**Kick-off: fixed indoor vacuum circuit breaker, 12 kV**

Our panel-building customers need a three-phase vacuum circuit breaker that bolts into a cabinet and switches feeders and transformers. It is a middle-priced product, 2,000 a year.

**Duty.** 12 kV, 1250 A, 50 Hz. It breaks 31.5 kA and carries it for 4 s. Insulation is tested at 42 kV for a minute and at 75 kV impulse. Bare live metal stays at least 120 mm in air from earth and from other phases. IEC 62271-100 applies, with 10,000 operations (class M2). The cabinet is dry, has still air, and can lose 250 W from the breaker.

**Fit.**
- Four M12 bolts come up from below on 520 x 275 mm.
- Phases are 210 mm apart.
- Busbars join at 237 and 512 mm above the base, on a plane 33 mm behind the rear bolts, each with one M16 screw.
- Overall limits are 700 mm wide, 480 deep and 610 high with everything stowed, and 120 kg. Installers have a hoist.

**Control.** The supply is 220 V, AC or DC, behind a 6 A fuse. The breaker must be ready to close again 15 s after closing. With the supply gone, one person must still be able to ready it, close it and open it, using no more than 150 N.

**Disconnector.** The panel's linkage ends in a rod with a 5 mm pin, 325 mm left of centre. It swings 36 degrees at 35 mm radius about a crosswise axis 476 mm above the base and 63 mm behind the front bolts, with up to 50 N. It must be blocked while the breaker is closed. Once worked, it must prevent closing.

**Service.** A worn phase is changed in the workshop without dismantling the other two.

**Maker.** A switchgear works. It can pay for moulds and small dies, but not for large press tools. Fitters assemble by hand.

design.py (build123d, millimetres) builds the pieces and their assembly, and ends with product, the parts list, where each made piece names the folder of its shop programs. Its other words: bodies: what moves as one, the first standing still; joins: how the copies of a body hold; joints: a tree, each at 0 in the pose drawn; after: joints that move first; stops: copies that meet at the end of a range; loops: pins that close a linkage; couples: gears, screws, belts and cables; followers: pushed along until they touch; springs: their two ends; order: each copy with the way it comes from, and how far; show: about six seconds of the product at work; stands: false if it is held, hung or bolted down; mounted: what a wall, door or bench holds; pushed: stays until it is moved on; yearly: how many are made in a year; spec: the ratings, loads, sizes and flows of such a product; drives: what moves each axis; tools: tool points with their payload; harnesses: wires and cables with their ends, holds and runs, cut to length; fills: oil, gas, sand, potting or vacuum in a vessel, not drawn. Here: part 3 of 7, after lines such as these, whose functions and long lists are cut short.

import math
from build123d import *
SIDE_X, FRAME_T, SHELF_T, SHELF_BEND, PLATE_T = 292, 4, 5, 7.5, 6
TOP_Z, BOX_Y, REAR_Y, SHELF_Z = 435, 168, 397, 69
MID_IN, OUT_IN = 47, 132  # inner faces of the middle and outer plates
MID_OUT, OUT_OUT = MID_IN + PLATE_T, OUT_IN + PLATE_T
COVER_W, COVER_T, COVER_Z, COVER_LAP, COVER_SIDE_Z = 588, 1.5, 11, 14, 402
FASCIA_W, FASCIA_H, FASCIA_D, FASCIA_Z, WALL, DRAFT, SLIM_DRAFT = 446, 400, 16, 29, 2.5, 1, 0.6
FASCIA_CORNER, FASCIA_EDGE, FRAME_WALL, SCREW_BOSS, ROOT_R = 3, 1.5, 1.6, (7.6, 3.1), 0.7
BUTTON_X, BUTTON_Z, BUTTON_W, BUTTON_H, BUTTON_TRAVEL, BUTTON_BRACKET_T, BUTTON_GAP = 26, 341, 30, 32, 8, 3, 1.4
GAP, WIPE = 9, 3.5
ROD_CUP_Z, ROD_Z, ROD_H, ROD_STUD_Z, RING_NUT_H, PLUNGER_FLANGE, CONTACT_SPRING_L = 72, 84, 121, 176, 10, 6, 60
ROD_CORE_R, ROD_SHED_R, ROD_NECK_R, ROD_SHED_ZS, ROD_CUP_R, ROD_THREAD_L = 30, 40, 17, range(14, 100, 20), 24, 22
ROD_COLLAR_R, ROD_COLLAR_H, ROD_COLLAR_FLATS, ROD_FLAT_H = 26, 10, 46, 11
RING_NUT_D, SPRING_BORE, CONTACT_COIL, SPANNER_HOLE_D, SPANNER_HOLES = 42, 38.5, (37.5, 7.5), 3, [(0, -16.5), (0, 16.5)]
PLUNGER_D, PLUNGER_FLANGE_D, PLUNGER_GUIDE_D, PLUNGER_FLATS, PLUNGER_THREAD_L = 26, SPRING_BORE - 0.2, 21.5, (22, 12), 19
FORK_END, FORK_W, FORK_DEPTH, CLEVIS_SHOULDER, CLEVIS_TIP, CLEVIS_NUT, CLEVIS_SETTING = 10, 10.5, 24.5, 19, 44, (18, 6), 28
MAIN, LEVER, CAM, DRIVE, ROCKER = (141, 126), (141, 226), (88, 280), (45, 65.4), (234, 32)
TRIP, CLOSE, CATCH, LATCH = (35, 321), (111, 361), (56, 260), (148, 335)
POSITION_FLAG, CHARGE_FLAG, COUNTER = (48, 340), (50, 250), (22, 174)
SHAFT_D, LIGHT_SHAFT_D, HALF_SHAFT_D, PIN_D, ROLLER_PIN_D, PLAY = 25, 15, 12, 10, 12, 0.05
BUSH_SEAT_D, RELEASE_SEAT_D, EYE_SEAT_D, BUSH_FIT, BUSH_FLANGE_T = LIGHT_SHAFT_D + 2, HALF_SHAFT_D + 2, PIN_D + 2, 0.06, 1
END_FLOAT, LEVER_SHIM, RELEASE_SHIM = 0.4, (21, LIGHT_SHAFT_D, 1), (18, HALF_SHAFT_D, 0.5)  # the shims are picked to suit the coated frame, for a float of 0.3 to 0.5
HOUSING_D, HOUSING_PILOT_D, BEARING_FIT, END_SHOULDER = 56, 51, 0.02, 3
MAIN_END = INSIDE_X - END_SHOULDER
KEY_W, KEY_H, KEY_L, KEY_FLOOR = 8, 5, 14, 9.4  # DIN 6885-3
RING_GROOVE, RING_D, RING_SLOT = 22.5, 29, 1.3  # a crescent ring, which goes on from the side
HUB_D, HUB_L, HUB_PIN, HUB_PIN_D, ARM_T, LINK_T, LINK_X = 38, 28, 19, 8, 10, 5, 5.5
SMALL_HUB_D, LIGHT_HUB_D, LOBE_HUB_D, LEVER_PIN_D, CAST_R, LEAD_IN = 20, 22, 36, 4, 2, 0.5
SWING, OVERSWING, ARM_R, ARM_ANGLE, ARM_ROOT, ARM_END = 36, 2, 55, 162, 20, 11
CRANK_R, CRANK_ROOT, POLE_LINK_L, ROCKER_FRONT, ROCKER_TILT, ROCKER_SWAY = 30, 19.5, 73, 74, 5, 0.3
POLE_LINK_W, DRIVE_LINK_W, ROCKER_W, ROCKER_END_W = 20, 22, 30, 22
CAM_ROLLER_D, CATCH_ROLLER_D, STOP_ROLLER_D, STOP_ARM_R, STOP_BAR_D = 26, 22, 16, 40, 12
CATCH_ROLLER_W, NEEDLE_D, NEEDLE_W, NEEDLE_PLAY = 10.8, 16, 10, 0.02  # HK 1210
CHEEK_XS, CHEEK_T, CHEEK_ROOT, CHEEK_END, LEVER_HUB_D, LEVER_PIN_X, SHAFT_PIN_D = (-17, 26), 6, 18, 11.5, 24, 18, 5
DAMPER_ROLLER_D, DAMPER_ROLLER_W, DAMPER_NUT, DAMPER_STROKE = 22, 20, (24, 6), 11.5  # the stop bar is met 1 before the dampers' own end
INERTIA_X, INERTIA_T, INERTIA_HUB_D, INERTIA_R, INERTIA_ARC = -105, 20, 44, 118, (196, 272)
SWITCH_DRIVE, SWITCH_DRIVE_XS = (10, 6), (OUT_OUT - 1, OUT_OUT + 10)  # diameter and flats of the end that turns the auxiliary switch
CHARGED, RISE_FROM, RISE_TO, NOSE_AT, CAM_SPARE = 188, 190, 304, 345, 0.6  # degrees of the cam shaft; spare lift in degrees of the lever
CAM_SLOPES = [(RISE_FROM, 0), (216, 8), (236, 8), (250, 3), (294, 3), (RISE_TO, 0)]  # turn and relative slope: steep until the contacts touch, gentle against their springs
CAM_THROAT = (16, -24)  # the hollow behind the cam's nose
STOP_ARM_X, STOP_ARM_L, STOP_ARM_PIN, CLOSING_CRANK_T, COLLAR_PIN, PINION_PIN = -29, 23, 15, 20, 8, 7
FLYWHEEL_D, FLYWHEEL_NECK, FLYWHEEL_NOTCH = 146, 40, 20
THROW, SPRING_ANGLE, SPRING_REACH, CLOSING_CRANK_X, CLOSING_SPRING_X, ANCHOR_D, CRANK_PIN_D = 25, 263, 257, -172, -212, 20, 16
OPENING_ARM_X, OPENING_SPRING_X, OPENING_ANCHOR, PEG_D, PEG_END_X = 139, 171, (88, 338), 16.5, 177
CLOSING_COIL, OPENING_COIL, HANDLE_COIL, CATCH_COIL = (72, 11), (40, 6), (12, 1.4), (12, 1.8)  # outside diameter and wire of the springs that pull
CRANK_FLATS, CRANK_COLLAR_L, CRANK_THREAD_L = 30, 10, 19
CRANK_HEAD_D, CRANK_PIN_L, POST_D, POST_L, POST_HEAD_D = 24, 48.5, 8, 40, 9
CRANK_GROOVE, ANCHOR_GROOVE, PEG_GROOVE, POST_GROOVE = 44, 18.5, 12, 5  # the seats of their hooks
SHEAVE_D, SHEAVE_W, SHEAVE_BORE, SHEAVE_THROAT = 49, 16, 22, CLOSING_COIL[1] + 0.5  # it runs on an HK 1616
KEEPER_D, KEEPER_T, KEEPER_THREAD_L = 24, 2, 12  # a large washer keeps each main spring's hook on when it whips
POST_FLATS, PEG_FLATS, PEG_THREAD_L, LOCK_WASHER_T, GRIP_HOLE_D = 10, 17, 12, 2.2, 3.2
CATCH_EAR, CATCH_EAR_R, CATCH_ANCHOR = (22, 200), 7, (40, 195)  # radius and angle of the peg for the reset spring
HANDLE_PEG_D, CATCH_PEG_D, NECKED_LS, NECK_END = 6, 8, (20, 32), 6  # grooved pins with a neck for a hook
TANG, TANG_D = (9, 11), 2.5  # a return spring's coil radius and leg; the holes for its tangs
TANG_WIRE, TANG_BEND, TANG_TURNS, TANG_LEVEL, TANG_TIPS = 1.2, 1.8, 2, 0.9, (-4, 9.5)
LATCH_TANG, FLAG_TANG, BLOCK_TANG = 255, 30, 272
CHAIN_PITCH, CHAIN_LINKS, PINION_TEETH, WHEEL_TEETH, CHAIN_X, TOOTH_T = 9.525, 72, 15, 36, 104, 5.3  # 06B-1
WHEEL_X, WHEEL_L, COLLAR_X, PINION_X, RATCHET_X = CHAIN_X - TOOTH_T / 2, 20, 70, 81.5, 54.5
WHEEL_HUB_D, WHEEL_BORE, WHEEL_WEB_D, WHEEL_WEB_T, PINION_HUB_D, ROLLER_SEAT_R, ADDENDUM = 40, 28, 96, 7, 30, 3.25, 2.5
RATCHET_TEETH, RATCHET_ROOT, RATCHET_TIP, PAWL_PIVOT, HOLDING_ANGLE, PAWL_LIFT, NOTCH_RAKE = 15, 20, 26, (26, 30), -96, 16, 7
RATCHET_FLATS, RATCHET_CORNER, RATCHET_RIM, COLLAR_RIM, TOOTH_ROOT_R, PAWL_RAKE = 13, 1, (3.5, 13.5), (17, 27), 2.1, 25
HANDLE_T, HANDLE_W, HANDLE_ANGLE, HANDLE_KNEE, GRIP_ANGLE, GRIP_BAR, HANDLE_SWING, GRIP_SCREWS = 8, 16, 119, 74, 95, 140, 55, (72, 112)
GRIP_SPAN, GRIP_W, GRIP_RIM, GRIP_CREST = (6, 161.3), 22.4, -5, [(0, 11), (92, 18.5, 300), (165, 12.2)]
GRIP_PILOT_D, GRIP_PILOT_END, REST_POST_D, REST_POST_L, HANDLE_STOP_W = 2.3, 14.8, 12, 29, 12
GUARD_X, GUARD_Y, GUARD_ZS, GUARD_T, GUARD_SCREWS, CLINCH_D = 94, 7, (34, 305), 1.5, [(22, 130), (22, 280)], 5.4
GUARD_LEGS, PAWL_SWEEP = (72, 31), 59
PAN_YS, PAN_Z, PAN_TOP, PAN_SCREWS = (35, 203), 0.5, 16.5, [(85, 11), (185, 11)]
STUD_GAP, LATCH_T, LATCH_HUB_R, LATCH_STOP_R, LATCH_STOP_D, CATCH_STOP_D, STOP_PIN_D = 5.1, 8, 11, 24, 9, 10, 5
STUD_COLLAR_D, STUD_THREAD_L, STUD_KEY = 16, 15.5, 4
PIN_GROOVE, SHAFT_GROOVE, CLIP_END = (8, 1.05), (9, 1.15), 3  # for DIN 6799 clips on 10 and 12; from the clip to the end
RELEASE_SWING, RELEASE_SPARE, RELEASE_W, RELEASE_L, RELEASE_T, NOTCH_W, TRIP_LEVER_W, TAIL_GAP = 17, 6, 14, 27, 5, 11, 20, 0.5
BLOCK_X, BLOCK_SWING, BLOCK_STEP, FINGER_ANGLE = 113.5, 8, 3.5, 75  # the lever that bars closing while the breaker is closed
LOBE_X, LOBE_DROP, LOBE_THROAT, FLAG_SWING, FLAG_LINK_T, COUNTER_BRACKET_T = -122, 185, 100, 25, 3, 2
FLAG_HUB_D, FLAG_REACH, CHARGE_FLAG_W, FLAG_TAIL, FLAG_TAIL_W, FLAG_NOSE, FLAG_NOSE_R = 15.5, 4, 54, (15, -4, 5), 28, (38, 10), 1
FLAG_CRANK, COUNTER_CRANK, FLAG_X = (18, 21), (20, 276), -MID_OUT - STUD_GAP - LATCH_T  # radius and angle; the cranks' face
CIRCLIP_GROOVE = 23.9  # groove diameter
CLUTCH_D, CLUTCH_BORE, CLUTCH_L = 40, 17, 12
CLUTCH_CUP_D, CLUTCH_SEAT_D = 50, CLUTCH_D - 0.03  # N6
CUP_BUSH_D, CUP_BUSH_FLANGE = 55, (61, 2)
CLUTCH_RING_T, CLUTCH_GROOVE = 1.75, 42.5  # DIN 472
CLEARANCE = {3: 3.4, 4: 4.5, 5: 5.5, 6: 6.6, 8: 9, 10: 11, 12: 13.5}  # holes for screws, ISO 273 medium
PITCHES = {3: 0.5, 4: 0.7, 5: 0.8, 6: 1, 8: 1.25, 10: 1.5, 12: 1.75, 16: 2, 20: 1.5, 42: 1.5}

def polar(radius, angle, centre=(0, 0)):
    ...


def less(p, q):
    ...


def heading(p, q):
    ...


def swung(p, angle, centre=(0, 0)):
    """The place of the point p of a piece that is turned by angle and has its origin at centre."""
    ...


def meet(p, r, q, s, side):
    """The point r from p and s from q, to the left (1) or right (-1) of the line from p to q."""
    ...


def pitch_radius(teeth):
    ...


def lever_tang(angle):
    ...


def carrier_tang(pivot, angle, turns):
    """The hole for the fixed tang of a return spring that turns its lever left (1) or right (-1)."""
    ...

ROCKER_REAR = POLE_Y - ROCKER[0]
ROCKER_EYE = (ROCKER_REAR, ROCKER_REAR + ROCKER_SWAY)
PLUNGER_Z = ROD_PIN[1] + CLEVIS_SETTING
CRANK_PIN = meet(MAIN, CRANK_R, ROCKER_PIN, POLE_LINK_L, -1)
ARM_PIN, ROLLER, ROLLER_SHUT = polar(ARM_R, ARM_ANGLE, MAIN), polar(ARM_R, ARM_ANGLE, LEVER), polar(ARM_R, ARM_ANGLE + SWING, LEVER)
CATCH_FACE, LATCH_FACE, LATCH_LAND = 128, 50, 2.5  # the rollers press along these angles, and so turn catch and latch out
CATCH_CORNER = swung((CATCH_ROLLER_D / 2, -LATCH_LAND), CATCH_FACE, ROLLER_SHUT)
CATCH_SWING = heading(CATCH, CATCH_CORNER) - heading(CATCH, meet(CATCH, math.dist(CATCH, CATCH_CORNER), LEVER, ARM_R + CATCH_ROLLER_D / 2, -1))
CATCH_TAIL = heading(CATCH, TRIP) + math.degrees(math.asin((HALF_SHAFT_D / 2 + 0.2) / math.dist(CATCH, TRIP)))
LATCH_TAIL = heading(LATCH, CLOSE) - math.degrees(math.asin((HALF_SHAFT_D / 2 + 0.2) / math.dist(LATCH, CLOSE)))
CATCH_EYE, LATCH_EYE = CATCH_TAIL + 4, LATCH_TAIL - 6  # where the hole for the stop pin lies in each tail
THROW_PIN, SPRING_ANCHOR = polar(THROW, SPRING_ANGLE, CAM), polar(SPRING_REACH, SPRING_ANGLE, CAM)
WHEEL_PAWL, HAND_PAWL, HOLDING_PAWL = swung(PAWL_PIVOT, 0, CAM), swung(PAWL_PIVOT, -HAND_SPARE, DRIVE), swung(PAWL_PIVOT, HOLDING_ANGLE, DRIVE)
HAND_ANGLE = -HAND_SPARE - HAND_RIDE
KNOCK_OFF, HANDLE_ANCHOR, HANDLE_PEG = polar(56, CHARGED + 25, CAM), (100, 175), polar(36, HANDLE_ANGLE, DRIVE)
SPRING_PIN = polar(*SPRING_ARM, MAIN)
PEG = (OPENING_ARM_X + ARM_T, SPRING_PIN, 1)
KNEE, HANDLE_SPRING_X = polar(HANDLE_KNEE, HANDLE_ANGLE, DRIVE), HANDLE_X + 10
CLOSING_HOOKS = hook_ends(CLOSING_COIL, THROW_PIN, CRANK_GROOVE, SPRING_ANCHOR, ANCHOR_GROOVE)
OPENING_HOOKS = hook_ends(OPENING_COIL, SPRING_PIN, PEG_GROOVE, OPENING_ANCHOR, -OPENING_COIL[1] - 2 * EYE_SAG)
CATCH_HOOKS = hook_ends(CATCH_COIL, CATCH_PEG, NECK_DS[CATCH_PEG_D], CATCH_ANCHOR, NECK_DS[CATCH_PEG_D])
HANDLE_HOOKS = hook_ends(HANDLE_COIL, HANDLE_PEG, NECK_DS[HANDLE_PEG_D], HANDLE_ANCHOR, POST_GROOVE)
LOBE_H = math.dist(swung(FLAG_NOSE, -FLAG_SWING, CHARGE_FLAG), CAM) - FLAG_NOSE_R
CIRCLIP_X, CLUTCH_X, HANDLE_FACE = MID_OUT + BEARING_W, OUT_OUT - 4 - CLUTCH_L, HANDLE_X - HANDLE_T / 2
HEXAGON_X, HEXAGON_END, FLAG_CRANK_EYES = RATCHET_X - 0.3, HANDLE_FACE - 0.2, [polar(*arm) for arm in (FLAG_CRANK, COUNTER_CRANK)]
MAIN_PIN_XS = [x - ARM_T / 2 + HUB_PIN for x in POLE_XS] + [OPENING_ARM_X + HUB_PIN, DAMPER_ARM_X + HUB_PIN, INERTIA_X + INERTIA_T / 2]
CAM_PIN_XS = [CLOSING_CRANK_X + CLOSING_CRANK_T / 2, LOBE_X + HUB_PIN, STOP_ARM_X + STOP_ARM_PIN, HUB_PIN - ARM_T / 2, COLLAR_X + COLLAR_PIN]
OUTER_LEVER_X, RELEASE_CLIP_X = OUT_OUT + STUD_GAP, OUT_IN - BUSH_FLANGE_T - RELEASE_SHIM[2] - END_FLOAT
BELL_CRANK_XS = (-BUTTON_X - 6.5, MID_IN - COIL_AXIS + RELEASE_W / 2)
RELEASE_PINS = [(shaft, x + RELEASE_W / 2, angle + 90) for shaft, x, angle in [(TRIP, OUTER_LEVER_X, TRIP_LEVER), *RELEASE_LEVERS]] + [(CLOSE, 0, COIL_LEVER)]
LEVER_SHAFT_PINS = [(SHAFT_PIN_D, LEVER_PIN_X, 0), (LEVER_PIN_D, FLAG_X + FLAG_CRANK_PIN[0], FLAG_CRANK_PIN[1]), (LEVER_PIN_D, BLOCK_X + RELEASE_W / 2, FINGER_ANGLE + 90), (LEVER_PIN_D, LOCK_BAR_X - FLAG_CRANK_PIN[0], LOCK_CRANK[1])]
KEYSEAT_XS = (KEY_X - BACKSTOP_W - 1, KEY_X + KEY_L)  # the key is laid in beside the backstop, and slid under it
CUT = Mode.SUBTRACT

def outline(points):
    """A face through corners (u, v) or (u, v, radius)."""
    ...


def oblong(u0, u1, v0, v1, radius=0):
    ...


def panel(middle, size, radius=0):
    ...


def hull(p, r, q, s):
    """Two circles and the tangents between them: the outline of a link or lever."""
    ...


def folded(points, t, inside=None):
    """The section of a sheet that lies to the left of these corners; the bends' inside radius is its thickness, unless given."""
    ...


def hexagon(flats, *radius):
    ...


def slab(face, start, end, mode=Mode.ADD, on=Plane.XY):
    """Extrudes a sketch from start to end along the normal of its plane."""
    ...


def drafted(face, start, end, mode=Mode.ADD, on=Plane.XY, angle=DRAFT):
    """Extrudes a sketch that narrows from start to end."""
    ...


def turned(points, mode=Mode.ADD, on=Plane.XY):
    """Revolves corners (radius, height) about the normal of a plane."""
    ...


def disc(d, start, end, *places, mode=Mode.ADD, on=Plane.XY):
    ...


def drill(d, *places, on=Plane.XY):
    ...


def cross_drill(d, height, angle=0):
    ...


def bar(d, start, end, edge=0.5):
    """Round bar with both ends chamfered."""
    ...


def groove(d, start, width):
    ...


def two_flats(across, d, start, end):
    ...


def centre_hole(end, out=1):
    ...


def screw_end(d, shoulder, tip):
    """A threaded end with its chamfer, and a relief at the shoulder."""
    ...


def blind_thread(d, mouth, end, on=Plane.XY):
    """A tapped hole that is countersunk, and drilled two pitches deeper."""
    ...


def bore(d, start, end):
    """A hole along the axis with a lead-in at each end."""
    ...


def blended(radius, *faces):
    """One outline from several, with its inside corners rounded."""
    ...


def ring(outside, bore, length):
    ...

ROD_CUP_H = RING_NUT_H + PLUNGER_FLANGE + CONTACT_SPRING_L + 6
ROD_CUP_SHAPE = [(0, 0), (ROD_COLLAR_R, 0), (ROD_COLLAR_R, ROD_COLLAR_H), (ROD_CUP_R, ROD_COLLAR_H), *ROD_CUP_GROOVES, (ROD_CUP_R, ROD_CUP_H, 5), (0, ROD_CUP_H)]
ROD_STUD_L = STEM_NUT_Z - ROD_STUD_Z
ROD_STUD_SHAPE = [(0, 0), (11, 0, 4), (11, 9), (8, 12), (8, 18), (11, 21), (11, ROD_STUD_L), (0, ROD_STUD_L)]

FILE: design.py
def make_insulating_rod():
    with BuildPart() as part:
        sheds = [p for z in ROD_SHED_ZS for p in ((ROD_CORE_R, z - 4, 2), (ROD_SHED_R, z - 2, 1.5), (ROD_SHED_R, z + 2, 1.5), (ROD_CORE_R, z + 4, 2))]
        turned([(0, 0), (ROD_CORE_R, 0, 2), *sheds, (ROD_CORE_R, ROD_H - ROD_SHED_ZS[0], 6), (ROD_NECK_R, ROD_H, 3), (0, ROD_H)])
        turned(ROD_CUP_SHAPE, CUT, Plane.XY.offset(ROD_CUP_Z - ROD_Z))
        turned(ROD_STUD_SHAPE, CUT, Plane.XY.offset(ROD_STUD_Z - ROD_Z))
    return part.part


def make_rod_stud():
    """It is screwed onto the stem's stud with 10 N m against the holding plate, and locks the nut that clamps the foil link."""
    with BuildPart() as part:
        turned(ROD_STUD_SHAPE)  # knurled where the resin holds it, drawn smooth
        blind_thread(12, ROD_STUD_L, ROD_STUD_L - ROD_THREAD_L)  # M12
    return part.part


def spring_cup_blank():
    r, nut_r, floor = SPRING_BORE / 2, RING_NUT_D / 2, ROD_CUP_H - 6
    with BuildPart() as part:
        turned(ROD_CUP_SHAPE)  # knurled where the resin holds it, drawn smooth
        relief = [(nut_r, RING_NUT_H - 2.5), (nut_r + 0.3, RING_NUT_H - 2.5), (nut_r + 0.3, RING_NUT_H)]
        turned([(0, 0), (nut_r + LEAD_IN, 0), (nut_r, LEAD_IN), *relief, (r, RING_NUT_H), (r, floor), (0, floor)], CUT)  # M42 x 1.5
    return part.part


def make_spring_cup():
    """The rod is screwed on by this hexagon, and held by it whenever the plunger is turned."""
    with BuildPart() as part:
        add(spring_cup_blank())
        slab(panel((0, 0), (2 * ROD_COLLAR_FLATS, 2 * ROD_COLLAR_FLATS)) - hexagon(ROD_COLLAR_FLATS), 0, ROD_FLAT_H, CUT)
    return part.part


def make_ring_nut():
    with BuildPart() as part:
        bar(RING_NUT_D, 0, RING_NUT_H, 1)  # M42 x 1.5
        drill(PLUNGER_D)
        disc(SPANNER_HOLE_D, 0, 4, *SPANNER_HOLES, mode=CUT)  # for a pin spanner
    return part.part


def make_rod_plunger():
    """It slides in the ring nut and carries the contact spring. Its hexagon stands below the shelf, and is held while the clevis is set or locked."""
    flange, (flats, flat_h) = ROD_CUP_Z + RING_NUT_H - PLUNGER_Z, PLUNGER_FLATS
    with BuildPart() as part:
        bar(PLUNGER_D - PLAY, 0, flange + 1)
        disc(PLUNGER_FLANGE_D, flange, flange + PLUNGER_FLANGE)
        bar(PLUNGER_GUIDE_D, flange, flange + PLUNGER_FLANGE + CONTACT_SPRING_L - WIPE - 1.5, 1)
        slab(panel((0, 0), (2 * flats, 2 * flats)) - hexagon(flats, 2), 0, flat_h, CUT)
        blind_thread(12, 0, PLUNGER_THREAD_L)  # M12
    return part.part


def make_rod_clevis():
    """Unpinned, it is screwed in or out by half turns, which sets gap and wipe without turning the rod."""
    with BuildPart() as part:
        bar(PLUNGER_D, -FORK_END, CLEVIS_SHOULDER)
        screw_end(12, CLEVIS_SHOULDER, CLEVIS_TIP)  # M12, 3 of adjustment each way
        slab(panel((0, 0), (FORK_W, 2 * PLUNGER_D)), -FORK_END, FORK_DEPTH - FORK_END, CUT)
        two_flats(2 * (LINK_X + LINK_T), PLUNGER_D, -FORK_END, FORK_END)
        cross_drill(PIN_D, 0)
    return part.part


def make_contact_spring():  # 300 N/mm: 2100 N as fitted, 3100 N closed
    return coil_spring(*CONTACT_COIL, CONTACT_SPRING_L)


# ---- Main shaft and linkage
def hub(arm, t=ARM_T, length=HUB_L, pin=(HUB_PIN, 0), sizes=(HUB_D, SHAFT_D, HUB_PIN_D)):
    """An arm of this outline that blends into a hub, cross-pinned at a height and an angle."""
    d, shaft, pin_d = sizes
    slab(arm, 0, length)
    turned([(0, 0), (100, 0), (100, t), (d / 2, t, CAST_R), (d / 2, length, 1), (0, length)], Mode.INTERSECT)
    bore(shaft, 0, length)
    cross_drill(pin_d, *pin)


def crank(eye_d, *arms):
    with BuildPart() as part:
        hub(blended(4, *[hull((0, 0), root, end, ARM_END) for end, root in zip(arms, (ARM_ROOT, CRANK_ROOT))]))
        drill(eye_d, *arms)
    return part.part


def make_pole_crank():
    return crank(EYE_SEAT_D, less(CRANK_PIN, MAIN))


def make_centre_crank():
    return crank(EYE_SEAT_D, less(ARM_PIN, MAIN), less(CRANK_PIN, MAIN))


def make_shaft_arm():
    """It carries a roller on each side, one for each damper."""
    return crank(PIN_D, less(ARM_PIN, MAIN))


def make_spring_arm():
    """Its leverage is greatest when the breaker is open, where the atmosphere pulls hardest on the shaft."""
    return crank(PIN_D, less(SPRING_PIN, MAIN))  # its eye is tapped M10


def make_inertia_arm():
    """Without it the contact springs would throw the light linkage open too fast for bellows and damper."""
    with BuildPart() as part:
        slab(blended(CAST_R, Face(Wire.make_circle(INERTIA_HUB_D / 2)), sector(SHAFT_D / 2, INERTIA_R, *INERTIA_ARC)), 0, INERTIA_T)
        drill(SHAFT_D)
        cross_drill(HUB_PIN_D, INERTIA_T / 2)
    return part.part


def make_main_shaft():
    """Ground h6 from end to end, so that it threads through its cranks and bearings."""
    with BuildPart() as part:
        bar(SHAFT_D, -MAIN_END, MAIN_END, 1)
        for x in (-CIRCLIP_X - RING_SLOT, CIRCLIP_X):
            groove(RING_GROOVE, x, RING_SLOT)
        for s in (-1, 1):
            centre_hole(s * MAIN_END, s)
        for x in MAIN_PIN_XS:
            cross_drill(HUB_PIN_D, x)
    return part.part


def link(length, width, t, first, second):
    with BuildPart() as part:
        slab(hull((0, 0), width / 2, (length, 0), width / 2), 0, t)
        drill(first)
        drill(second, (length, 0))
    return part.part


def make_pole_link():
    return link(POLE_LINK_L, POLE_LINK_W, LINK_T, PIN_D, PIN_D)


def make_drive_link():
    return link(math.dist(MAIN, LEVER), DRIVE_LINK_W, LINK_T, PIN_D, ROLLER_PIN_D)


def make_rocker():
    """It swings evenly about level, so that its rear eye keeps the rod's foot on the pole's axis; that eye is longer than round only by the rise of its arc."""
    with BuildPart() as part:
        for end in (-ROCKER_FRONT, ROCKER_REAR):
            slab(hull((0, 0), ROCKER_W / 2, (end, 0), ROCKER_END_W / 2), 0, ARM_T)
        drill(EYE_SEAT_D, (0, 0), (-ROCKER_FRONT, 0))
        slab(hull((ROCKER_EYE[0], 0), PIN_D / 2, (ROCKER_EYE[1], 0), PIN_D / 2), 0, ARM_T, CUT)
    return part.part


LINK_PIN_GRIP, ROLLER_PIN_GRIP, DAMPER_PIN_GRIP = 2 * (LINK_X + LINK_T) + 0.6, 60, ARM_T + 2 * DAMPER_ROLLER_W + 0.6


def headed_pin(d, grip, groove_d, groove_w, play=PLAY):
    r = (d - play) / 2
    with BuildPart() as part:
        bar(d - play, -1, grip + CLIP_END)
        bar(d + 4, -2.5, 0, 0.3)
        turned([(r + 1, 0), (r - 0.5, 0, 0.5), (r - 0.5, 1.2), (r, 1.7), (r + 1, 1.7)], CUT)  # rounded relief for the grinding wheel
        groove(groove_d, grip, groove_w)
    return part.part


def make_link_pin():
    return headed_pin(PIN_D, LINK_PIN_GRIP, *PIN_GROOVE)


def make_roller_pin():
    with BuildPart() as part:
        add(headed_pin(ROLLER_PIN_D, ROLLER_PIN_GRIP, *SHAFT_GROOVE, NEEDLE_PLAY))
        centre_hole(ROLLER_PIN_GRIP + CLIP_END)
    return part.part


def make_damper_pin():
    with BuildPart() as part:
        add(headed_pin(PIN_D, DAMPER_PIN_GRIP, *PIN_GROOVE))
        centre_hole(DAMPER_PIN_GRIP + CLIP_END)
    return part.part


def make_lever_shaft():
    with BuildPart() as part:
        bar(LIGHT_SHAFT_D - PLAY, FLAG_X, OUT_IN - 2)
        bar(SWITCH_DRIVE[0], MID_OUT, SWITCH_DRIVE_XS[1])
        for s in (-1, 1):
            slab(oblong(-6, 6, s * SWITCH_DRIVE[1] / 2, s * 6), *SWITCH_DRIVE_XS, CUT)
        for pin in LEVER_SHAFT_PINS:
            cross_drill(*pin)
    return part.part


def make_lever_hub():
    half = MID_IN - BUSH_FLANGE_T - LEVER_SHIM[2] - END_FLOAT / 2
    with BuildPart() as part:
        bar(LEVER_HUB_D, -half, half)
        drill(LIGHT_SHAFT_D)
        cross_drill(SHAFT_PIN_D, LEVER_PIN_X)
    return part.part


def make_lever_cheek():
    with BuildPart() as part:
        slab(hull((0, 0), CHEEK_ROOT, (ARM_R, 0), CHEEK_END), 0, CHEEK_T)
        drill(LEVER_HUB_D + 0.2)
        drill(ROLLER_PIN_D, (ARM_R, 0))
    return part.part


def make_cam_roller():
    """It runs on needles, because the cam presses it with 3400 N."""
    return ring(CAM_ROLLER_D, NEEDLE_D - BEARING_FIT, 2 * LINK_X - 0.2)  # N6


def make_catch_roller():
    """It runs on needles, so that a slight slant turns the catch out and only 150 N rest on the half-shaft."""
    return ring(CATCH_ROLLER_D, NEEDLE_D - BEARING_FIT, CATCH_ROLLER_W)  # N6


def make_roller_spacer():
    return ring(18, ROLLER_PIN_D + 0.2, CHEEK_XS[1] - LINK_X - LINK_T - 0.2)


def make_stop_roller():
    return ring(STOP_ROLLER_D, PIN_D, LATCH_T)


def make_damper_roller():
    """Its tread stands 3 above the pin's clip, and is wider than the damper's button."""
    return ring(DAMPER_ROLLER_D, PIN_D, DAMPER_ROLLER_W)


def make_spring_peg():
    """A hook of the opening spring lies in its groove."""
    r, floor, (z, end) = PEG_D / 2, PEG_GROOVE / 2, [x - PEG[0] - LOCK_WASHER_T for x in (OPENING_SPRING_X, PEG_END_X)]
    with BuildPart() as part:
        bar(PEG_D, 0, end)
        slab(hexagon(PEG_FLATS), 0, 5)
        turned([(r, z - 3.5), (floor, z - 2), (floor, z + 2), (r, z + 3.5)], CUT)
        screw_end(10, 0, -PEG_THREAD_L)  # M10
        blind_thread(8, end, end - KEEPER_THREAD_L)  # M8
    return part.part


def coil_spring(outside, wire, length):
    return ring(outside, outside - 2 * wire, length)  # the room that its coils take


def hooked_spring(outside, wire, ends):
    """The coils are a plain tube; at each end the last turn is bent up into a hook."""
    r, length = (outside - wire) / 2, round(math.dist(*ends), 1)
    with BuildPart() as part:
        disc(outside, 2 * r - wire / 2, length - 2 * r + wire / 2)
        drill(outside - 2 * wire)
        for middle, way in ((r, 1), (length - r, -1)):
            with BuildLine() as path:
                ThreePointArc((r, 0, middle), (0, 0, middle - way * r), (-r, 0, middle))
                Line((-r, 0, middle), (-r, 0, middle + way * r))
            with BuildSketch(Plane(origin=(r, 0, middle))):
                Circle(0.49 * wire)
            sweep(path=path.line)
        disc(2 * outside, 0, length, mode=Mode.INTERSECT)  # drawn to the middle of each hook's wire
    return part.part


def make_opening_spring():  # 16 N/mm: 530 N open, which is 26 N m against the atmosphere's 17; 1000 N closed
    return hooked_spring(*OPENING_COIL, OPENING_HOOKS)


# ---- Cam shaft
def make_cam_shaft():
    end = CLOSING_CRANK_X + 1  # clear of the crank pin's collar
    with BuildPart() as part:
        bar(SHAFT_D, end, WHEEL_X + WHEEL_L + 5, 1)
        for x in (-CIRCLIP_X - RING_SLOT, CIRCLIP_X):
            groove(RING_GROOVE, x, RING_SLOT)
        groove(CIRCLIP_GROOVE, WHEEL_X + WHEEL_L + 0.15, RING_SLOT)
        slab(hull((0, KEYSEAT_XS[0]), KEY_W / 2, (0, KEYSEAT_XS[1]), KEY_W / 2), -SHAFT_D, -KEY_FLOOR, CUT, Plane.YZ)
        centre_hole(end, -1)
        for x in CAM_PIN_XS:
            cross_drill(HUB_PIN_D, x)
    return part.part

def cam_lift(turn):
    """The sum of the slopes as far as this turn; between the turns listed the slope changes evenly."""
    lift = 0
    for (start, first), (end, last) in zip(CAM_SLOPES, CAM_SLOPES[1:]):
        run = min(max(turn, start), end) - start
        lift += run * (first + (last - first) * run / (end - start) / 2)
    return lift


def lever_angle(turn):
    """How far the cam has pressed the drive lever down at this turn of the cam shaft."""
    return (SWING + 2 * CAM_SPARE) * cam_lift(turn) / cam_lift(RISE_TO) - CAM_SPARE


def cam_point(turn):
    before, here, after = [swung(less(polar(ARM_R, ARM_ANGLE + lever_angle(a), LEVER), CAM), -a) for a in (turn - 0.01, turn, turn + 0.01)]
    return polar(CAM_ROLLER_D / 2, heading(before, after) - 90, here)


def make_closing_cam():
    with BuildSketch() as track:
        with BuildLine():
            Spline(*[cam_point(a) for a in range(RISE_FROM, RISE_TO + 1, 2)])
            ThreePointArc(cam_point(RISE_TO), cam_point((RISE_TO + NOSE_AT) / 2), cam_point(NOSE_AT))
            Polyline(cam_point(NOSE_AT), CAM_THROAT, cam_point(-10))
            ThreePointArc(cam_point(-10), cam_point(90), cam_point(RISE_FROM))
        make_face()
        for corner, radius in ((CAM_THROAT, 5.5), (cam_point(NOSE_AT), 1)):
            fillet(track.vertices().sort_by_distance((*corner, 0))[0], radius)
    with BuildPart() as part:
        hub(track.face())
    return part.part


def make_stop_arm():
    with BuildPart() as part:
        hub(hull((0, 0), ARM_ROOT, polar(STOP_ARM_R, -CHARGED), 10), LATCH_T, STOP_ARM_L, (STOP_ARM_PIN, 0))
        drill(10, polar(STOP_ARM_R, -CHARGED))  # M10
    return part.part


def make_closing_crank():
    """A flywheel: it holds the contacts to 0.55 m/s, keeps 10 J in hand against their springs, and gives catch and half-shaft 11 ms to fall in. What is left of its swing stretches the spring again, and the backstop holds it there."""
    r = FLYWHEEL_NOTCH / 2
    with BuildPart() as part:
        disc(FLYWHEEL_D, 0, CLOSING_CRANK_T)
        for s in (-1, 1):
            slab(hull((s * (FLYWHEEL_NECK / 2 + r), 0), r, (s * FLYWHEEL_D, 0), r), 0, CLOSING_CRANK_T, CUT)  # for drill and pin punch
        drill(SHAFT_D)
        cross_drill(HUB_PIN_D, CLOSING_CRANK_T / 2)
        drill(CRANK_PIN_D, less(THROW_PIN, CAM))  # M16
    return part.part


def make_crank_pin():
    """Screwed into the flywheel with 160 N m, so that its collar carries the spring's overhang; as on a right pedal, the load that runs round it tightens it. The sheave's needles run on its hardened end."""
    shoulder, r = CRANK_PIN_L - SHEAVE_W - 1, (CRANK_PIN_D - NEEDLE_PLAY) / 2
    with BuildPart() as part:
        slab(hexagon(CRANK_FLATS), 0, CRANK_COLLAR_L)
        screw_end(CRANK_PIN_D, 0, -CRANK_THREAD_L)  # M16
        bar(2 * r, 1, CRANK_PIN_L)
        turned([(0, 0), (CRANK_HEAD_D / 2 + 2, 0), (CRANK_HEAD_D / 2 + 2, CRANK_COLLAR_L), (CRANK_HEAD_D / 2, CRANK_COLLAR_L, 1.5), (CRANK_HEAD_D / 2, shoulder), (0, shoulder)])
        turned([(r + 1, shoulder), (r - 0.5, shoulder, 0.5), (r - 0.5, shoulder + 1.2), (r + 1, shoulder + 2.7)], CUT)  # rounded relief
        blind_thread(8, CRANK_PIN_L, CRANK_PIN_L - KEEPER_THREAD_L)  # M8
    return part.part


def make_spring_sheave():
    """The crank's big end: the closing spring's hook beds in its throat, and nothing slides."""
    with BuildPart() as part:
        bar(SHEAVE_D, 0, SHEAVE_W)
        with Locations((0, 0, SHEAVE_W / 2)):
            Torus((CRANK_GROOVE + SHEAVE_THROAT) / 2, SHEAVE_THROAT / 2, mode=CUT)
        bore(SHEAVE_BORE - BEARING_FIT, 0, SHEAVE_W)  # N6
    return part.part


def make_closing_spring():  # 47 N/mm: 430 N discharged, 2780 N charged, 80 J
    return hooked_spring(*CLOSING_COIL, CLOSING_HOOKS)


def make_flag_lobe():
    """A snail. The flag's nose drops off its undercut edge five degrees past dead centre, and is lifted again as the breaker closes."""
    edge = heading(CAM, meet(CAM, LOBE_H, CHARGE_FLAG, math.hypot(*FLAG_NOSE) + FLAG_NOSE_R, 1)) - LOBE_DROP
    tip, crest, throat = polar(LOBE_H, edge), polar(-LOBE_H, LOBE_THROAT), polar(HUB_D / 2, LOBE_THROAT)
    with BuildSketch() as snail:
        with BuildLine():
            dwell = ThreePointArc(tip, polar(LOBE_H, LOBE_THROAT + 90), crest)
            TangentArc(crest, throat, tangent=dwell % 1)
            Line(throat, tip)
        make_face()
        fillet(snail.vertices().sort_by_distance((*throat, 0))[0], CAST_R)
    with BuildPart() as part:
        hub(snail.face(), sizes=(LOBE_HUB_D, SHAFT_D, HUB_PIN_D))
    return part.part


def tooth_gap():
    """The corners of the gap that a pawl lies in: the face it drives, the rounded root, the back of the next tooth."""
    return [(0, RATCHET_TIP), (0, RATCHET_ROOT, TOOTH_ROOT_R), polar(RATCHET_TIP, 92 - 360 / RATCHET_TEETH)]


def ratchet_blank(hub_d, length, rim):
    r = hub_d / 2
    turned([(0, 0), (r - 0.5, 0), (r, 0.5), (r, rim[0], 0.8), (RATCHET_TIP, rim[0]), (RATCHET_TIP, rim[1]), (r, rim[1], 0.8), (r, length - 0.5), (r - 0.5, length), (0, length)])


def gap_cutter(corners):
    """A gap's two flanks, drawn on past the rim."""
    first, root, last = corners
    return outline([polar(14, heading(root, first), root), root, polar(14, heading(root, last), root)])


def collar_notch():
    """Its face leans back just so far that the pawl drops in freely, and still draws itself in under load."""
    _, root, back = tooth_gap()
    return [polar(RATCHET_TIP - RATCHET_ROOT, 90 + NOTCH_RAKE, root), root, back]


def make_drive_collar():
    """A ratchet wheel with one notch."""
    length = WHEEL_X - COLLAR_X - 0.15
    with BuildPart() as part:
        ratchet_blank(HUB_D, length, COLLAR_RIM)
        slab(gap_cutter(collar_notch()), *COLLAR_RIM, CUT)
        bore(SHAFT_D, 0, length)
        cross_drill(HUB_PIN_D, COLLAR_PIN)
    return part.part


# ---- Chain and hand drive
def chain_pins():
    """The chain's pins about the drive shaft, from the top of the small sprocket; the chain wheel lies along x."""
    small, large, apart = pitch_radius(PINION_TEETH), pitch_radius(WHEEL_TEETH), math.dist(DRIVE, CAM)
    slope = math.degrees(math.asin((large - small) / apart))
    wrap = WHEEL_TEETH * (0.5 + slope / 180)
    run = (CHAIN_LINKS - wrap - PINION_TEETH * (0.5 - slope / 180)) / 2
    step = apart * math.cos(math.radians(slope)) / run
    pins = []
    for s in range(CHAIN_LINKS):
        if s < run:
            pins.append(swung((s * step, small), slope))
        elif s < run + wrap:
            pins.append(polar(large, 90 + slope - (s - run) * 360 / WHEEL_TEETH, (apart, 0)))
        elif s < 2 * run + wrap:
            pins.append(swung(((2 * run + wrap - s) * step, -small), -slope))
        else:
            pins.append(polar(small, -90 - slope - (s - 2 * run - wrap) * 360 / PINION_TEETH))
    return pins


def roller_gap(teeth):
    """The corners of a gap for 06B-1 chain: the roller's seat, and flanks that open wider on a small sprocket."""
    flank = 17 + 195 / teeth
    root = (pitch_radius(teeth) - ROLLER_SEAT_R / math.sin(math.radians(flank)), 0)
    return [polar(12, flank, root), (*root, ROLLER_SEAT_R), polar(12, -flank, root)]


def sprocket_teeth(teeth, seat, start):
    """A toothed disc with a roller seat at this angle."""
    r = pitch_radius(teeth)
    turned([(0, start), (r - 2, start), (r + ADDENDUM, start + 1.2), (r + ADDENDUM, start + TOOTH_T - 1.2), (r - 2, start + TOOTH_T), (0, start + TOOTH_T)])
    cut_gaps(roller_gap(teeth), teeth, seat, start, start + TOOTH_T)


def cut_gaps(corners, count, angle, start, end):
    with BuildSketch(Plane.XY.offset(start), mode=Mode.PRIVATE) as gaps:
        with PolarLocations(0, count, angle):
            add(gap_cutter(corners))
    extrude(gaps.sketch, amount=end - start, dir=(0, 0, 1), mode=CUT)


WHEEL_SEAT = heading(DRIVE, CAM) + heading((math.dist(DRIVE, CAM), 0), chain_pins()[30])
PINION_SEAT = heading(DRIVE, CAM) + heading((0, 0), chain_pins()[0])


def make_chain_wheel():
    with BuildPart() as part:
        r = WHEEL_HUB_D / 2
        sprocket_teeth(WHEEL_TEETH, WHEEL_SEAT, 0)
        turned([(0, TOOTH_T), (WHEEL_WEB_D / 2, TOOTH_T), (WHEEL_WEB_D / 2 - 1, WHEEL_WEB_T), (r, WHEEL_WEB_T, 2), (r, WHEEL_L - 1), (r - 1, WHEEL_L), (0, WHEEL_L)])
        bore(WHEEL_BORE, 0, WHEEL_L)
        drill(10, PAWL_PIVOT)  # M10
        drill(TANG_D, carrier_tang(PAWL_PIVOT, 180, 1))
    return part.part


def make_drive_sprocket():
    with BuildPart() as part:
        sprocket_teeth(PINION_TEETH, PINION_SEAT, WHEEL_X - PINION_X)
        bar(PINION_HUB_D, 0, WHEEL_X - PINION_X + 1)
        bore(LIGHT_SHAFT_D, 0, WHEEL_X + TOOTH_T - PINION_X)
        cross_drill(SHAFT_PIN_D, PINION_PIN)
    return part.part


def make_chain():
    pins = chain_pins()
    plates = [hull(p, 4.1, q, 4.1) for p, q in zip(pins, pins[1:] + pins[:1])]
    solids = []
    for k, face in enumerate(plates):
        start, thick = (4.3, 1.05) if k % 2 else (2.86, 1.35)
        solids += [Solid.extrude(Pos(0, 0, s * start) * face, (0, 0, s * thick)) for s in (-1, 1)]
    with BuildPart() as part:
        disc(3.28, -6.75, 6.75, *pins)
        disc(6.35, -2.86, 2.86, *pins)
        add(solids)
    return part.part


def make_drive_shaft():
    """A journal, the hexagon for the ratchet wheel, the seat of handle and sprocket, and the cup for the clutch, which is the second journal."""
    with BuildPart() as part:
        disc(LIGHT_SHAFT_D - PLAY, HEXAGON_X, CLUTCH_X)
        slab(panel((0, 0), (20, 20)) - hexagon(RATCHET_FLATS - PLAY, RATCHET_CORNER), MID_OUT, HEXAGON_END, CUT)
        bar(HALF_SHAFT_D - PLAY, MID_IN - 2, HEXAGON_END)
        disc(22, WHEEL_X + TOOTH_T, CLUTCH_X)
        bar(CLUTCH_CUP_D - 2 * PLAY, CLUTCH_X - 6, OUT_OUT - 0.5)
        disc(CLUTCH_SEAT_D, CLUTCH_X, OUT_OUT, mode=CUT)
        disc(CLUTCH_D - 5, CLUTCH_X - 1.5, CLUTCH_X, mode=CUT)
        disc(CLUTCH_GROOVE, CLUTCH_X + CLUTCH_L, CLUTCH_X + CLUTCH_L + CLUTCH_RING_T + 0.1, mode=CUT)
        centre_hole(MID_IN - 2, -1)
        cross_drill(SHAFT_PIN_D, PINION_X + PINION_PIN)
    return part.part


def make_cup_bush():
    """It takes the pull of chain and handle off the motor, which centres itself in the clutch before its screws are tightened."""
    (flange_d, t), end = CUP_BUSH_FLANGE, PLATE_T - 0.5
    with BuildPart() as part:
        bar(CUP_BUSH_D + BUSH_FIT, -1, end)
        disc(flange_d, -t, 0)
        bore(CLUTCH_CUP_D, -t, end)
    return part.part


def make_ratchet_wheel():
    length = HANDLE_FACE - 0.3 - RATCHET_X
    with BuildPart() as part:
        ratchet_blank(28, length, RATCHET_RIM)
        cut_gaps(tooth_gap(), RATCHET_TEETH, 0, *RATCHET_RIM)
        slab(hexagon(RATCHET_FLATS, RATCHET_CORNER), 0, length, CUT)
    return part.part


def make_pawl():
    """Its round nose beds in the root of the gap; a post lifts it by the tail."""
    _, root, back = tooth_gap()
    rise = [TOOTH_ROOT_R / math.tan(math.radians(45 - slope / 2)) for slope in (heading(root, back), PAWL_RAKE)]
    nose = less((0, RATCHET_ROOT + rise[0] - rise[1]), PAWL_PIVOT)
    with BuildPart() as part:
        beak = outline([(*nose, TOOTH_ROOT_R), (*polar(14, PAWL_RAKE, nose), 8), (-3, -7), (0, 8.4), (nose[0], nose[1] + 9, 2)])
        slab(blended(5, hull((0, 0), 8.5, (23, -8), 3), beak), 0, LATCH_T)
        drill(PIN_D)
        drill(TANG_D, lever_tang(180))
    return part.part


def make_chain_guard():
    """A channel over the front run of the chain, against fingers that come through the handle's slot."""
    (low, high), (left, right), hub = GUARD_ZS, GUARD_LEGS, PINION_HUB_D / 2 + 2
    with BuildPart() as part:
        slab(folded([(GUARD_X, left), (GUARD_X, GUARD_Y), (OUT_IN, GUARD_Y), (OUT_IN, right)], GUARD_T), low, high)
        slab(hull(DRIVE, hub, (BOX_Y, DRIVE[1]), hub), GUARD_X, CHAIN_X, CUT, Plane.YZ)  # clears the sprocket's hub
        slab(panel(CAM, (2 * PAWL_SWEEP, 2 * PAWL_SWEEP), 30), GUARD_X, CHAIN_X, CUT, Plane.YZ)  # clears the drive pawl
        slab(oblong(OUT_IN - 14, OUT_OUT, low - 10, 104, 3), -40, 0, CUT, Plane.XZ)  # clears the motor's screws
        disc(CLINCH_D, CHAIN_X, OUT_IN, *GUARD_SCREWS, mode=CUT, on=Plane.YZ)
    return part.part


def make_floor_pan():
    """Shuts the bays of cam and chain from below."""
    x = OUT_OUT + GUARD_T
    with BuildPart() as part:
        slab(folded([(-x, PAN_TOP), (-x, PAN_Z), (x, PAN_Z), (x, PAN_TOP)], GUARD_T), -PAN_YS[1], -PAN_YS[0], on=Plane.XZ)
        drill(CLEARANCE[4], *PAN_SCREWS, on=Plane.YZ)
        drill(ANCHOR_D + 4, SPRING_ANCHOR, on=Plane.YZ)
    return part.part


def make_handle():
    knee, pivot, half = less(KNEE, DRIVE), less(HAND_PAWL, DRIVE), HANDLE_W / 2
    with BuildPart() as part:
        slab(blended(4, hull((0, 0), 16, pivot, 18), hull((0, 0), half, knee, half), hull(knee, half, polar(GRIP_BAR - half, GRIP_ANGLE, knee), half)), 0, HANDLE_T)
        drill(LIGHT_SHAFT_D)
        drill(10, pivot)  # M10
        drill(HANDLE_PEG_D, less(HANDLE_PEG, DRIVE))
        drill(TANG_D, carrier_tang(pivot, 180 + HAND_ANGLE, 1))
        for u in GRIP_SCREWS:
            disc(GRIP_HOLE_D, -HANDLE_W, HANDLE_W, mode=CUT, on=Plane(origin=(*polar(u, GRIP_ANGLE, knee), HANDLE_T / 2), z_dir=(*polar(1, GRIP_ANGLE + 90), 0)))
    return part.part


def grip_body(inset):
    """The grip's outside, or the room that lies this far inside it."""
    half, rim, (start, end) = GRIP_W / 2 - inset, GRIP_RIM - inset, GRIP_SPAN
    crest = [(u, v - inset, *radius) for u, v, *radius in GRIP_CREST]
    with BuildPart(mode=Mode.PRIVATE) as body:
        slab(outline([(crest[0][0], rim), (crest[-1][0], rim), *crest[::-1]]), -GRIP_W, GRIP_W)
        drafted(outline([(start - inset, -half), (end - inset, -half, half - 0.7), (end - inset, half, half - 0.7), (start - inset, half)]), -rim, -20, Mode.INTERSECT, Plane.XZ)
        fillet([e for e in body.edges() if e.center().Y > crest[0][1] and (abs(e.center().Z) > 1 or e.center().X > end - inset - 1)], ROOT_R if inset else 2.5)
    return body.part


def make_handle_grip():
    """A shell over the handle's end, flush with the fascia at the top; x runs along the handle, y to the front."""
    with BuildPart() as part:
        add(grip_body(0))
        add(grip_body(WALL), mode=CUT)
        for u in GRIP_SCREWS:
            drafted(Pos(u, 0) * Face(Wire.make_circle(2.9)), -15.5, -HANDLE_W / 2, on=Plane.XZ)
        fillet([e for e in part.edges() if e.center().Y > 12 and any(max(math.dist((v.X, v.Z), (u, 0)) for v in e.vertices()) < 3.5 for u in GRIP_SCREWS)], ROOT_R)
        disc(GRIP_PILOT_D, -GRIP_PILOT_END, 0, *[(u, 0) for u in GRIP_SCREWS], mode=CUT, on=Plane.XZ)
    return part.part


def make_handle_spring():
    return hooked_spring(*HANDLE_COIL, HANDLE_HOOKS)


def post_foot():
    slab(hexagon(POST_FLATS), 0, 3)
    screw_end(6, 0, -PLATE_T)  # M6


def make_rest_post():
    with BuildPart() as part:
        bar(REST_POST_D, 0, REST_POST_L)
        slab(hexagon(PEG_FLATS), 0, 5)
        screw_end(10, 0, -STUD_THREAD_L)  # M10
    return part.part


def make_handle_stop():
    """It stands in the front rail's angle, and takes the end of the hand's stroke on its top edge."""
    front, angle = COVER_T + FRAME_T, HANDLE_ANGLE + HANDLE_SWING
    y, z = polar(HANDLE_W / 2, angle + 90, DRIVE)
    top = [(u, z + (u - y) * math.tan(math.radians(angle))) for u in (front + HANDLE_STOP_W, front)]
    with BuildPart() as part:
        slab(outline([(front, FRAME_T, FRAME_T + 1), (front + HANDLE_STOP_W, FRAME_T), *top]), 0, HANDLE_T)
    return part.part


def make_post():
    """It lifts the drive pawl out five degrees past dead centre, where the spring has overcome friction."""
    with BuildPart() as part:
        bar(POST_D, 0, POST_L)
        post_foot()
    return part.part


def make_spring_post():
    """The hook of the handle's spring lies on the neck under its head."""
    with BuildPart() as part:
        bar(POST_HEAD_D, 0, POST_L - 1)
        groove(POST_GROOVE, HANDLE_SPRING_X - MID_OUT - 2, 4)
        post_foot()
    return part.part


# ---- Latches and releases
STUD_CLIP = STUD_GAP + LATCH_T + 0.1
STUD_TOP = STUD_CLIP + CLIP_END


def pivot_stud(thread_l):
    pitch = PITCHES[PIN_D]
    with BuildPart() as part:
        bar(PIN_D, -thread_l, -pitch)  # M10, rolled
        disc(PIN_D - 1, -pitch, 0)
        bar(STUD_COLLAR_D, 0, STUD_GAP - 0.1, 0.3)
        bar(PIN_D - PLAY, 1, STUD_TOP)
        groove(PIN_GROOVE[0], STUD_CLIP, PIN_GROOVE[1])
        slab(hexagon(STUD_KEY), STUD_TOP - STUD_KEY, STUD_TOP, CUT)
    return part.part


def make_pivot_stud():
    return pivot_stud(STUD_THREAD_L)


def make_short_stud():
    return pivot_stud(LATCH_T)


def return_spring(hand):
    """A torsion spring with a tang in the carrier and a tang in the lever."""
    r, leg = TANG
    levels = (TANG_LEVEL, STUD_GAP - TANG_LEVEL)
    with BuildPart() as part:
        turned([(r - 0.7, 0), (r + 0.7, 0), (r + 0.7, 5), (r - 0.7, 5)])
        for way, level, tip in zip((-hand, hand), levels, TANG_TIPS):
            with BuildLine() as path:
                FilletPolyline((r, 0, level), (r, way * leg, level), (r, way * leg, tip), radius=TANG_BEND)
            with BuildSketch(Plane(origin=(r, 0, level), z_dir=(0, way, 0))):
                Circle(TANG_WIRE / 2)
            sweep(path=path.line)
    return part.part


def make_right_return_spring():
    return return_spring(1)


def make_left_return_spring():
    return return_spring(-1)


def arc_and_lines(arc, corners):
    """A face bounded by an arc through three points, and by lines from its end through these corners."""
    corners = [arc[2], *corners, arc[0]]
    face = Face(Wire([Edge.make_three_point_arc(*arc), *[Edge.make_line(p, q) for p, q in zip(corners, corners[1:])]]))
    return face if face.normal_at().Z > 0 else -face


def latch(arms, pivot, shaft, lead, width, eye, eye_d, spring_hole):
    """Arms, a hub, and the tail that rests on a half-shaft; its end is an arc that passes the flat with room for the frame's tolerance."""
    reach = math.dist(pivot, shaft) - TAIL_GAP
    side = math.copysign(90, width)
    tail = arc_and_lines([polar(reach, lead + width * k / 2) for k in range(3)], [polar(10, eye + side), polar(10, eye - side), polar(reach - 8, lead)])
    with BuildPart() as part:
        slab(blended(5, *arms, tail, Face(Wire.make_circle(LATCH_HUB_R))), 0, LATCH_T)
        drill(PIN_D)
        drill(eye_d, polar(LATCH_STOP_R, eye))
        drill(*spring_hole)
    return part.part


def make_trip_catch():
    """Drawn latched. Its flank lies along the roller's path, so the roller holds it out while the breaker is open."""
    corner, centre = less(CATCH_CORNER, CATCH), swung(less(LEVER, CATCH), CATCH_SWING)
    flank = [polar(ARM_R + CATCH_ROLLER_D / 2, ARM_ANGLE + CATCH_SWING + a, centre) for a in (10, -4)]
    arm = arc_and_lines([corner, *flank], [polar(9, 50), polar(10, 205), polar(12, CATCH_FACE + 90, corner)])
    ear = hull((0, 0), 10.5, polar(*CATCH_EAR), CATCH_EAR_R)
    return latch([arm, ear], CATCH, TRIP, CATCH_TAIL, 11, CATCH_EYE, CATCH_STOP_D, (CATCH_PEG_D, polar(*CATCH_EAR)))


def make_catch_spring():  # 5.9 N/mm and 2 N m, so that the catch falls in before the cam has run clear
    return hooked_spring(*CATCH_COIL, CATCH_HOOKS)


def make_closing_latch():
    corner = less(swung((STOP_ROLLER_D / 2, LATCH_LAND), LATCH_FACE, polar(STOP_ARM_R, 0, CAM)), LATCH)
    arm = outline([corner, polar(12, LATCH_FACE - 90, corner), polar(9, -15), polar(9, 165)])
    return latch([arm], LATCH, CLOSE, LATCH_TAIL, -15, LATCH_EYE, LATCH_STOP_D, (TANG_D, lever_tang(LATCH_TANG)))


def make_blocking_lever():
    """The finger holds it out while the breaker is open. Closed, its step stands behind a lever of the closing half-shaft."""
    y, z = less((CLOSE[0] + RELEASE_T / 2 + 0.4, CLOSE[1] - RELEASE_L), LATCH)
    prop = Rot(0, 0, BLOCK_SWING) * outline([(0, 7), (y - 6, z + BLOCK_STEP - 0.8), (y - 6, z - 7, 2), (0, -9)])
    u, v = less(swung((RELEASE_L - 1, 1 - RELEASE_T / 2), FINGER_ANGLE, LEVER), LATCH)
    leg = [(-9, 0), (u + 1, v + 20, 40), (u + 1, v - 7, 3), (u + 9, v - 7, 3), (9, 0)]
    with BuildPart() as part:
        slab(blended(5, prop, outline(leg), Face(Wire.make_circle(LATCH_HUB_R))), 0, LATCH_T)
        slab(Rot(0, 0, BLOCK_SWING) * oblong(y - 10, y, z, z + 10, 0.8), 0, LATCH_T, CUT)
        drill(PIN_D)
        drill(TANG_D, lever_tang(BLOCK_TANG))
    return part.part


def half_shaft(centre, start, end, notch, facing):
    """A shaft milled to its middle where the tail passes."""
    with BuildPart() as part:
        bar(HALF_SHAFT_D - PLAY, start, end)
        slab(oblong(0, 8, notch - NOTCH_W / 2, notch + NOTCH_W / 2, 0.5), -8, 8, CUT, Plane.XZ.rotated((0, 0, facing)))
        groove(SHAFT_GROOVE[0], RELEASE_CLIP_X - SHAFT_GROOVE[1], SHAFT_GROOVE[1])
        for shaft, x, angle in RELEASE_PINS:
            if shaft == centre:
                cross_drill(LEVER_PIN_D, x, angle)
    return part.part


def release_lean(shaft, pivot):
    """How far a half-shaft's flat is turned from square when its edge lets the tail go."""
    d, r = math.dist(shaft, pivot), (HALF_SHAFT_D - PLAY) / 2
    return math.degrees(math.asin((d * d + r * r - (d - TAIL_GAP) ** 2) / (2 * d * r)))


LATCH_X = MID_IN - STUD_GAP - LATCH_T / 2
TRIP_FLAT, CLOSE_FLAT = heading(TRIP, CATCH) + release_lean(TRIP, CATCH), heading(CLOSE, LATCH) - RELEASE_SWING - release_lean(CLOSE, LATCH)


def make_trip_shaft():
    return half_shaft(TRIP, BUTTON_X - 8.5, OUTER_LEVER_X + TRIP_LEVER_W + 1, LATCH_X, TRIP_FLAT)


def make_closing_shaft():
    return half_shaft(CLOSE, -MID_OUT - 2, OUTER_LEVER_X + RELEASE_W + 1, -LATCH_X, CLOSE_FLAT)


def paddle(hub_d):
    return blended(CAST_R, Face(Wire.make_circle(hub_d / 2)), oblong(0, RELEASE_L, -RELEASE_T / 2, RELEASE_T / 2, 1))


def release_lever(width):
    with BuildPart() as part:
        slab(paddle(SMALL_HUB_D), 0, width)
        bore(HALF_SHAFT_D, 0, width)
        drill(TANG_D, lever_tang(0))
        cross_drill(LEVER_PIN_D, RELEASE_W / 2, 90)
    return part.part


def make_release_lever():
    return release_lever(RELEASE_W)


def make_trip_lever():
    """It reaches from the return spring and the stop pins out under the trip solenoid."""
    return release_lever(TRIP_LEVER_W)


def make_bell_crank():
    """The close button presses its lower arm, the closing solenoid its rear arm."""
    left, right = BELL_CRANK_XS
    with BuildPart() as part:
        disc(SMALL_HUB_D, left, right)
        slab(Rot(0, 0, -90) * paddle(LIGHT_HUB_D), left, left + RELEASE_W)
        slab(paddle(LIGHT_HUB_D), right - RELEASE_W, right)
        bore(HALF_SHAFT_D, left, right)
        cross_drill(LEVER_PIN_D, 0)
    return part.part


def make_blocking_finger():
    with BuildPart() as part:
        slab(paddle(LIGHT_HUB_D), 0, RELEASE_W)
        bore(LIGHT_SHAFT_D, 0, RELEASE_W)
        cross_drill(LEVER_PIN_D, RELEASE_W / 2, 90)
    return part.part


def make_spring_sleeve():
    return ring(16, HALF_SHAFT_D + 0.2, STUD_GAP - 0.1)
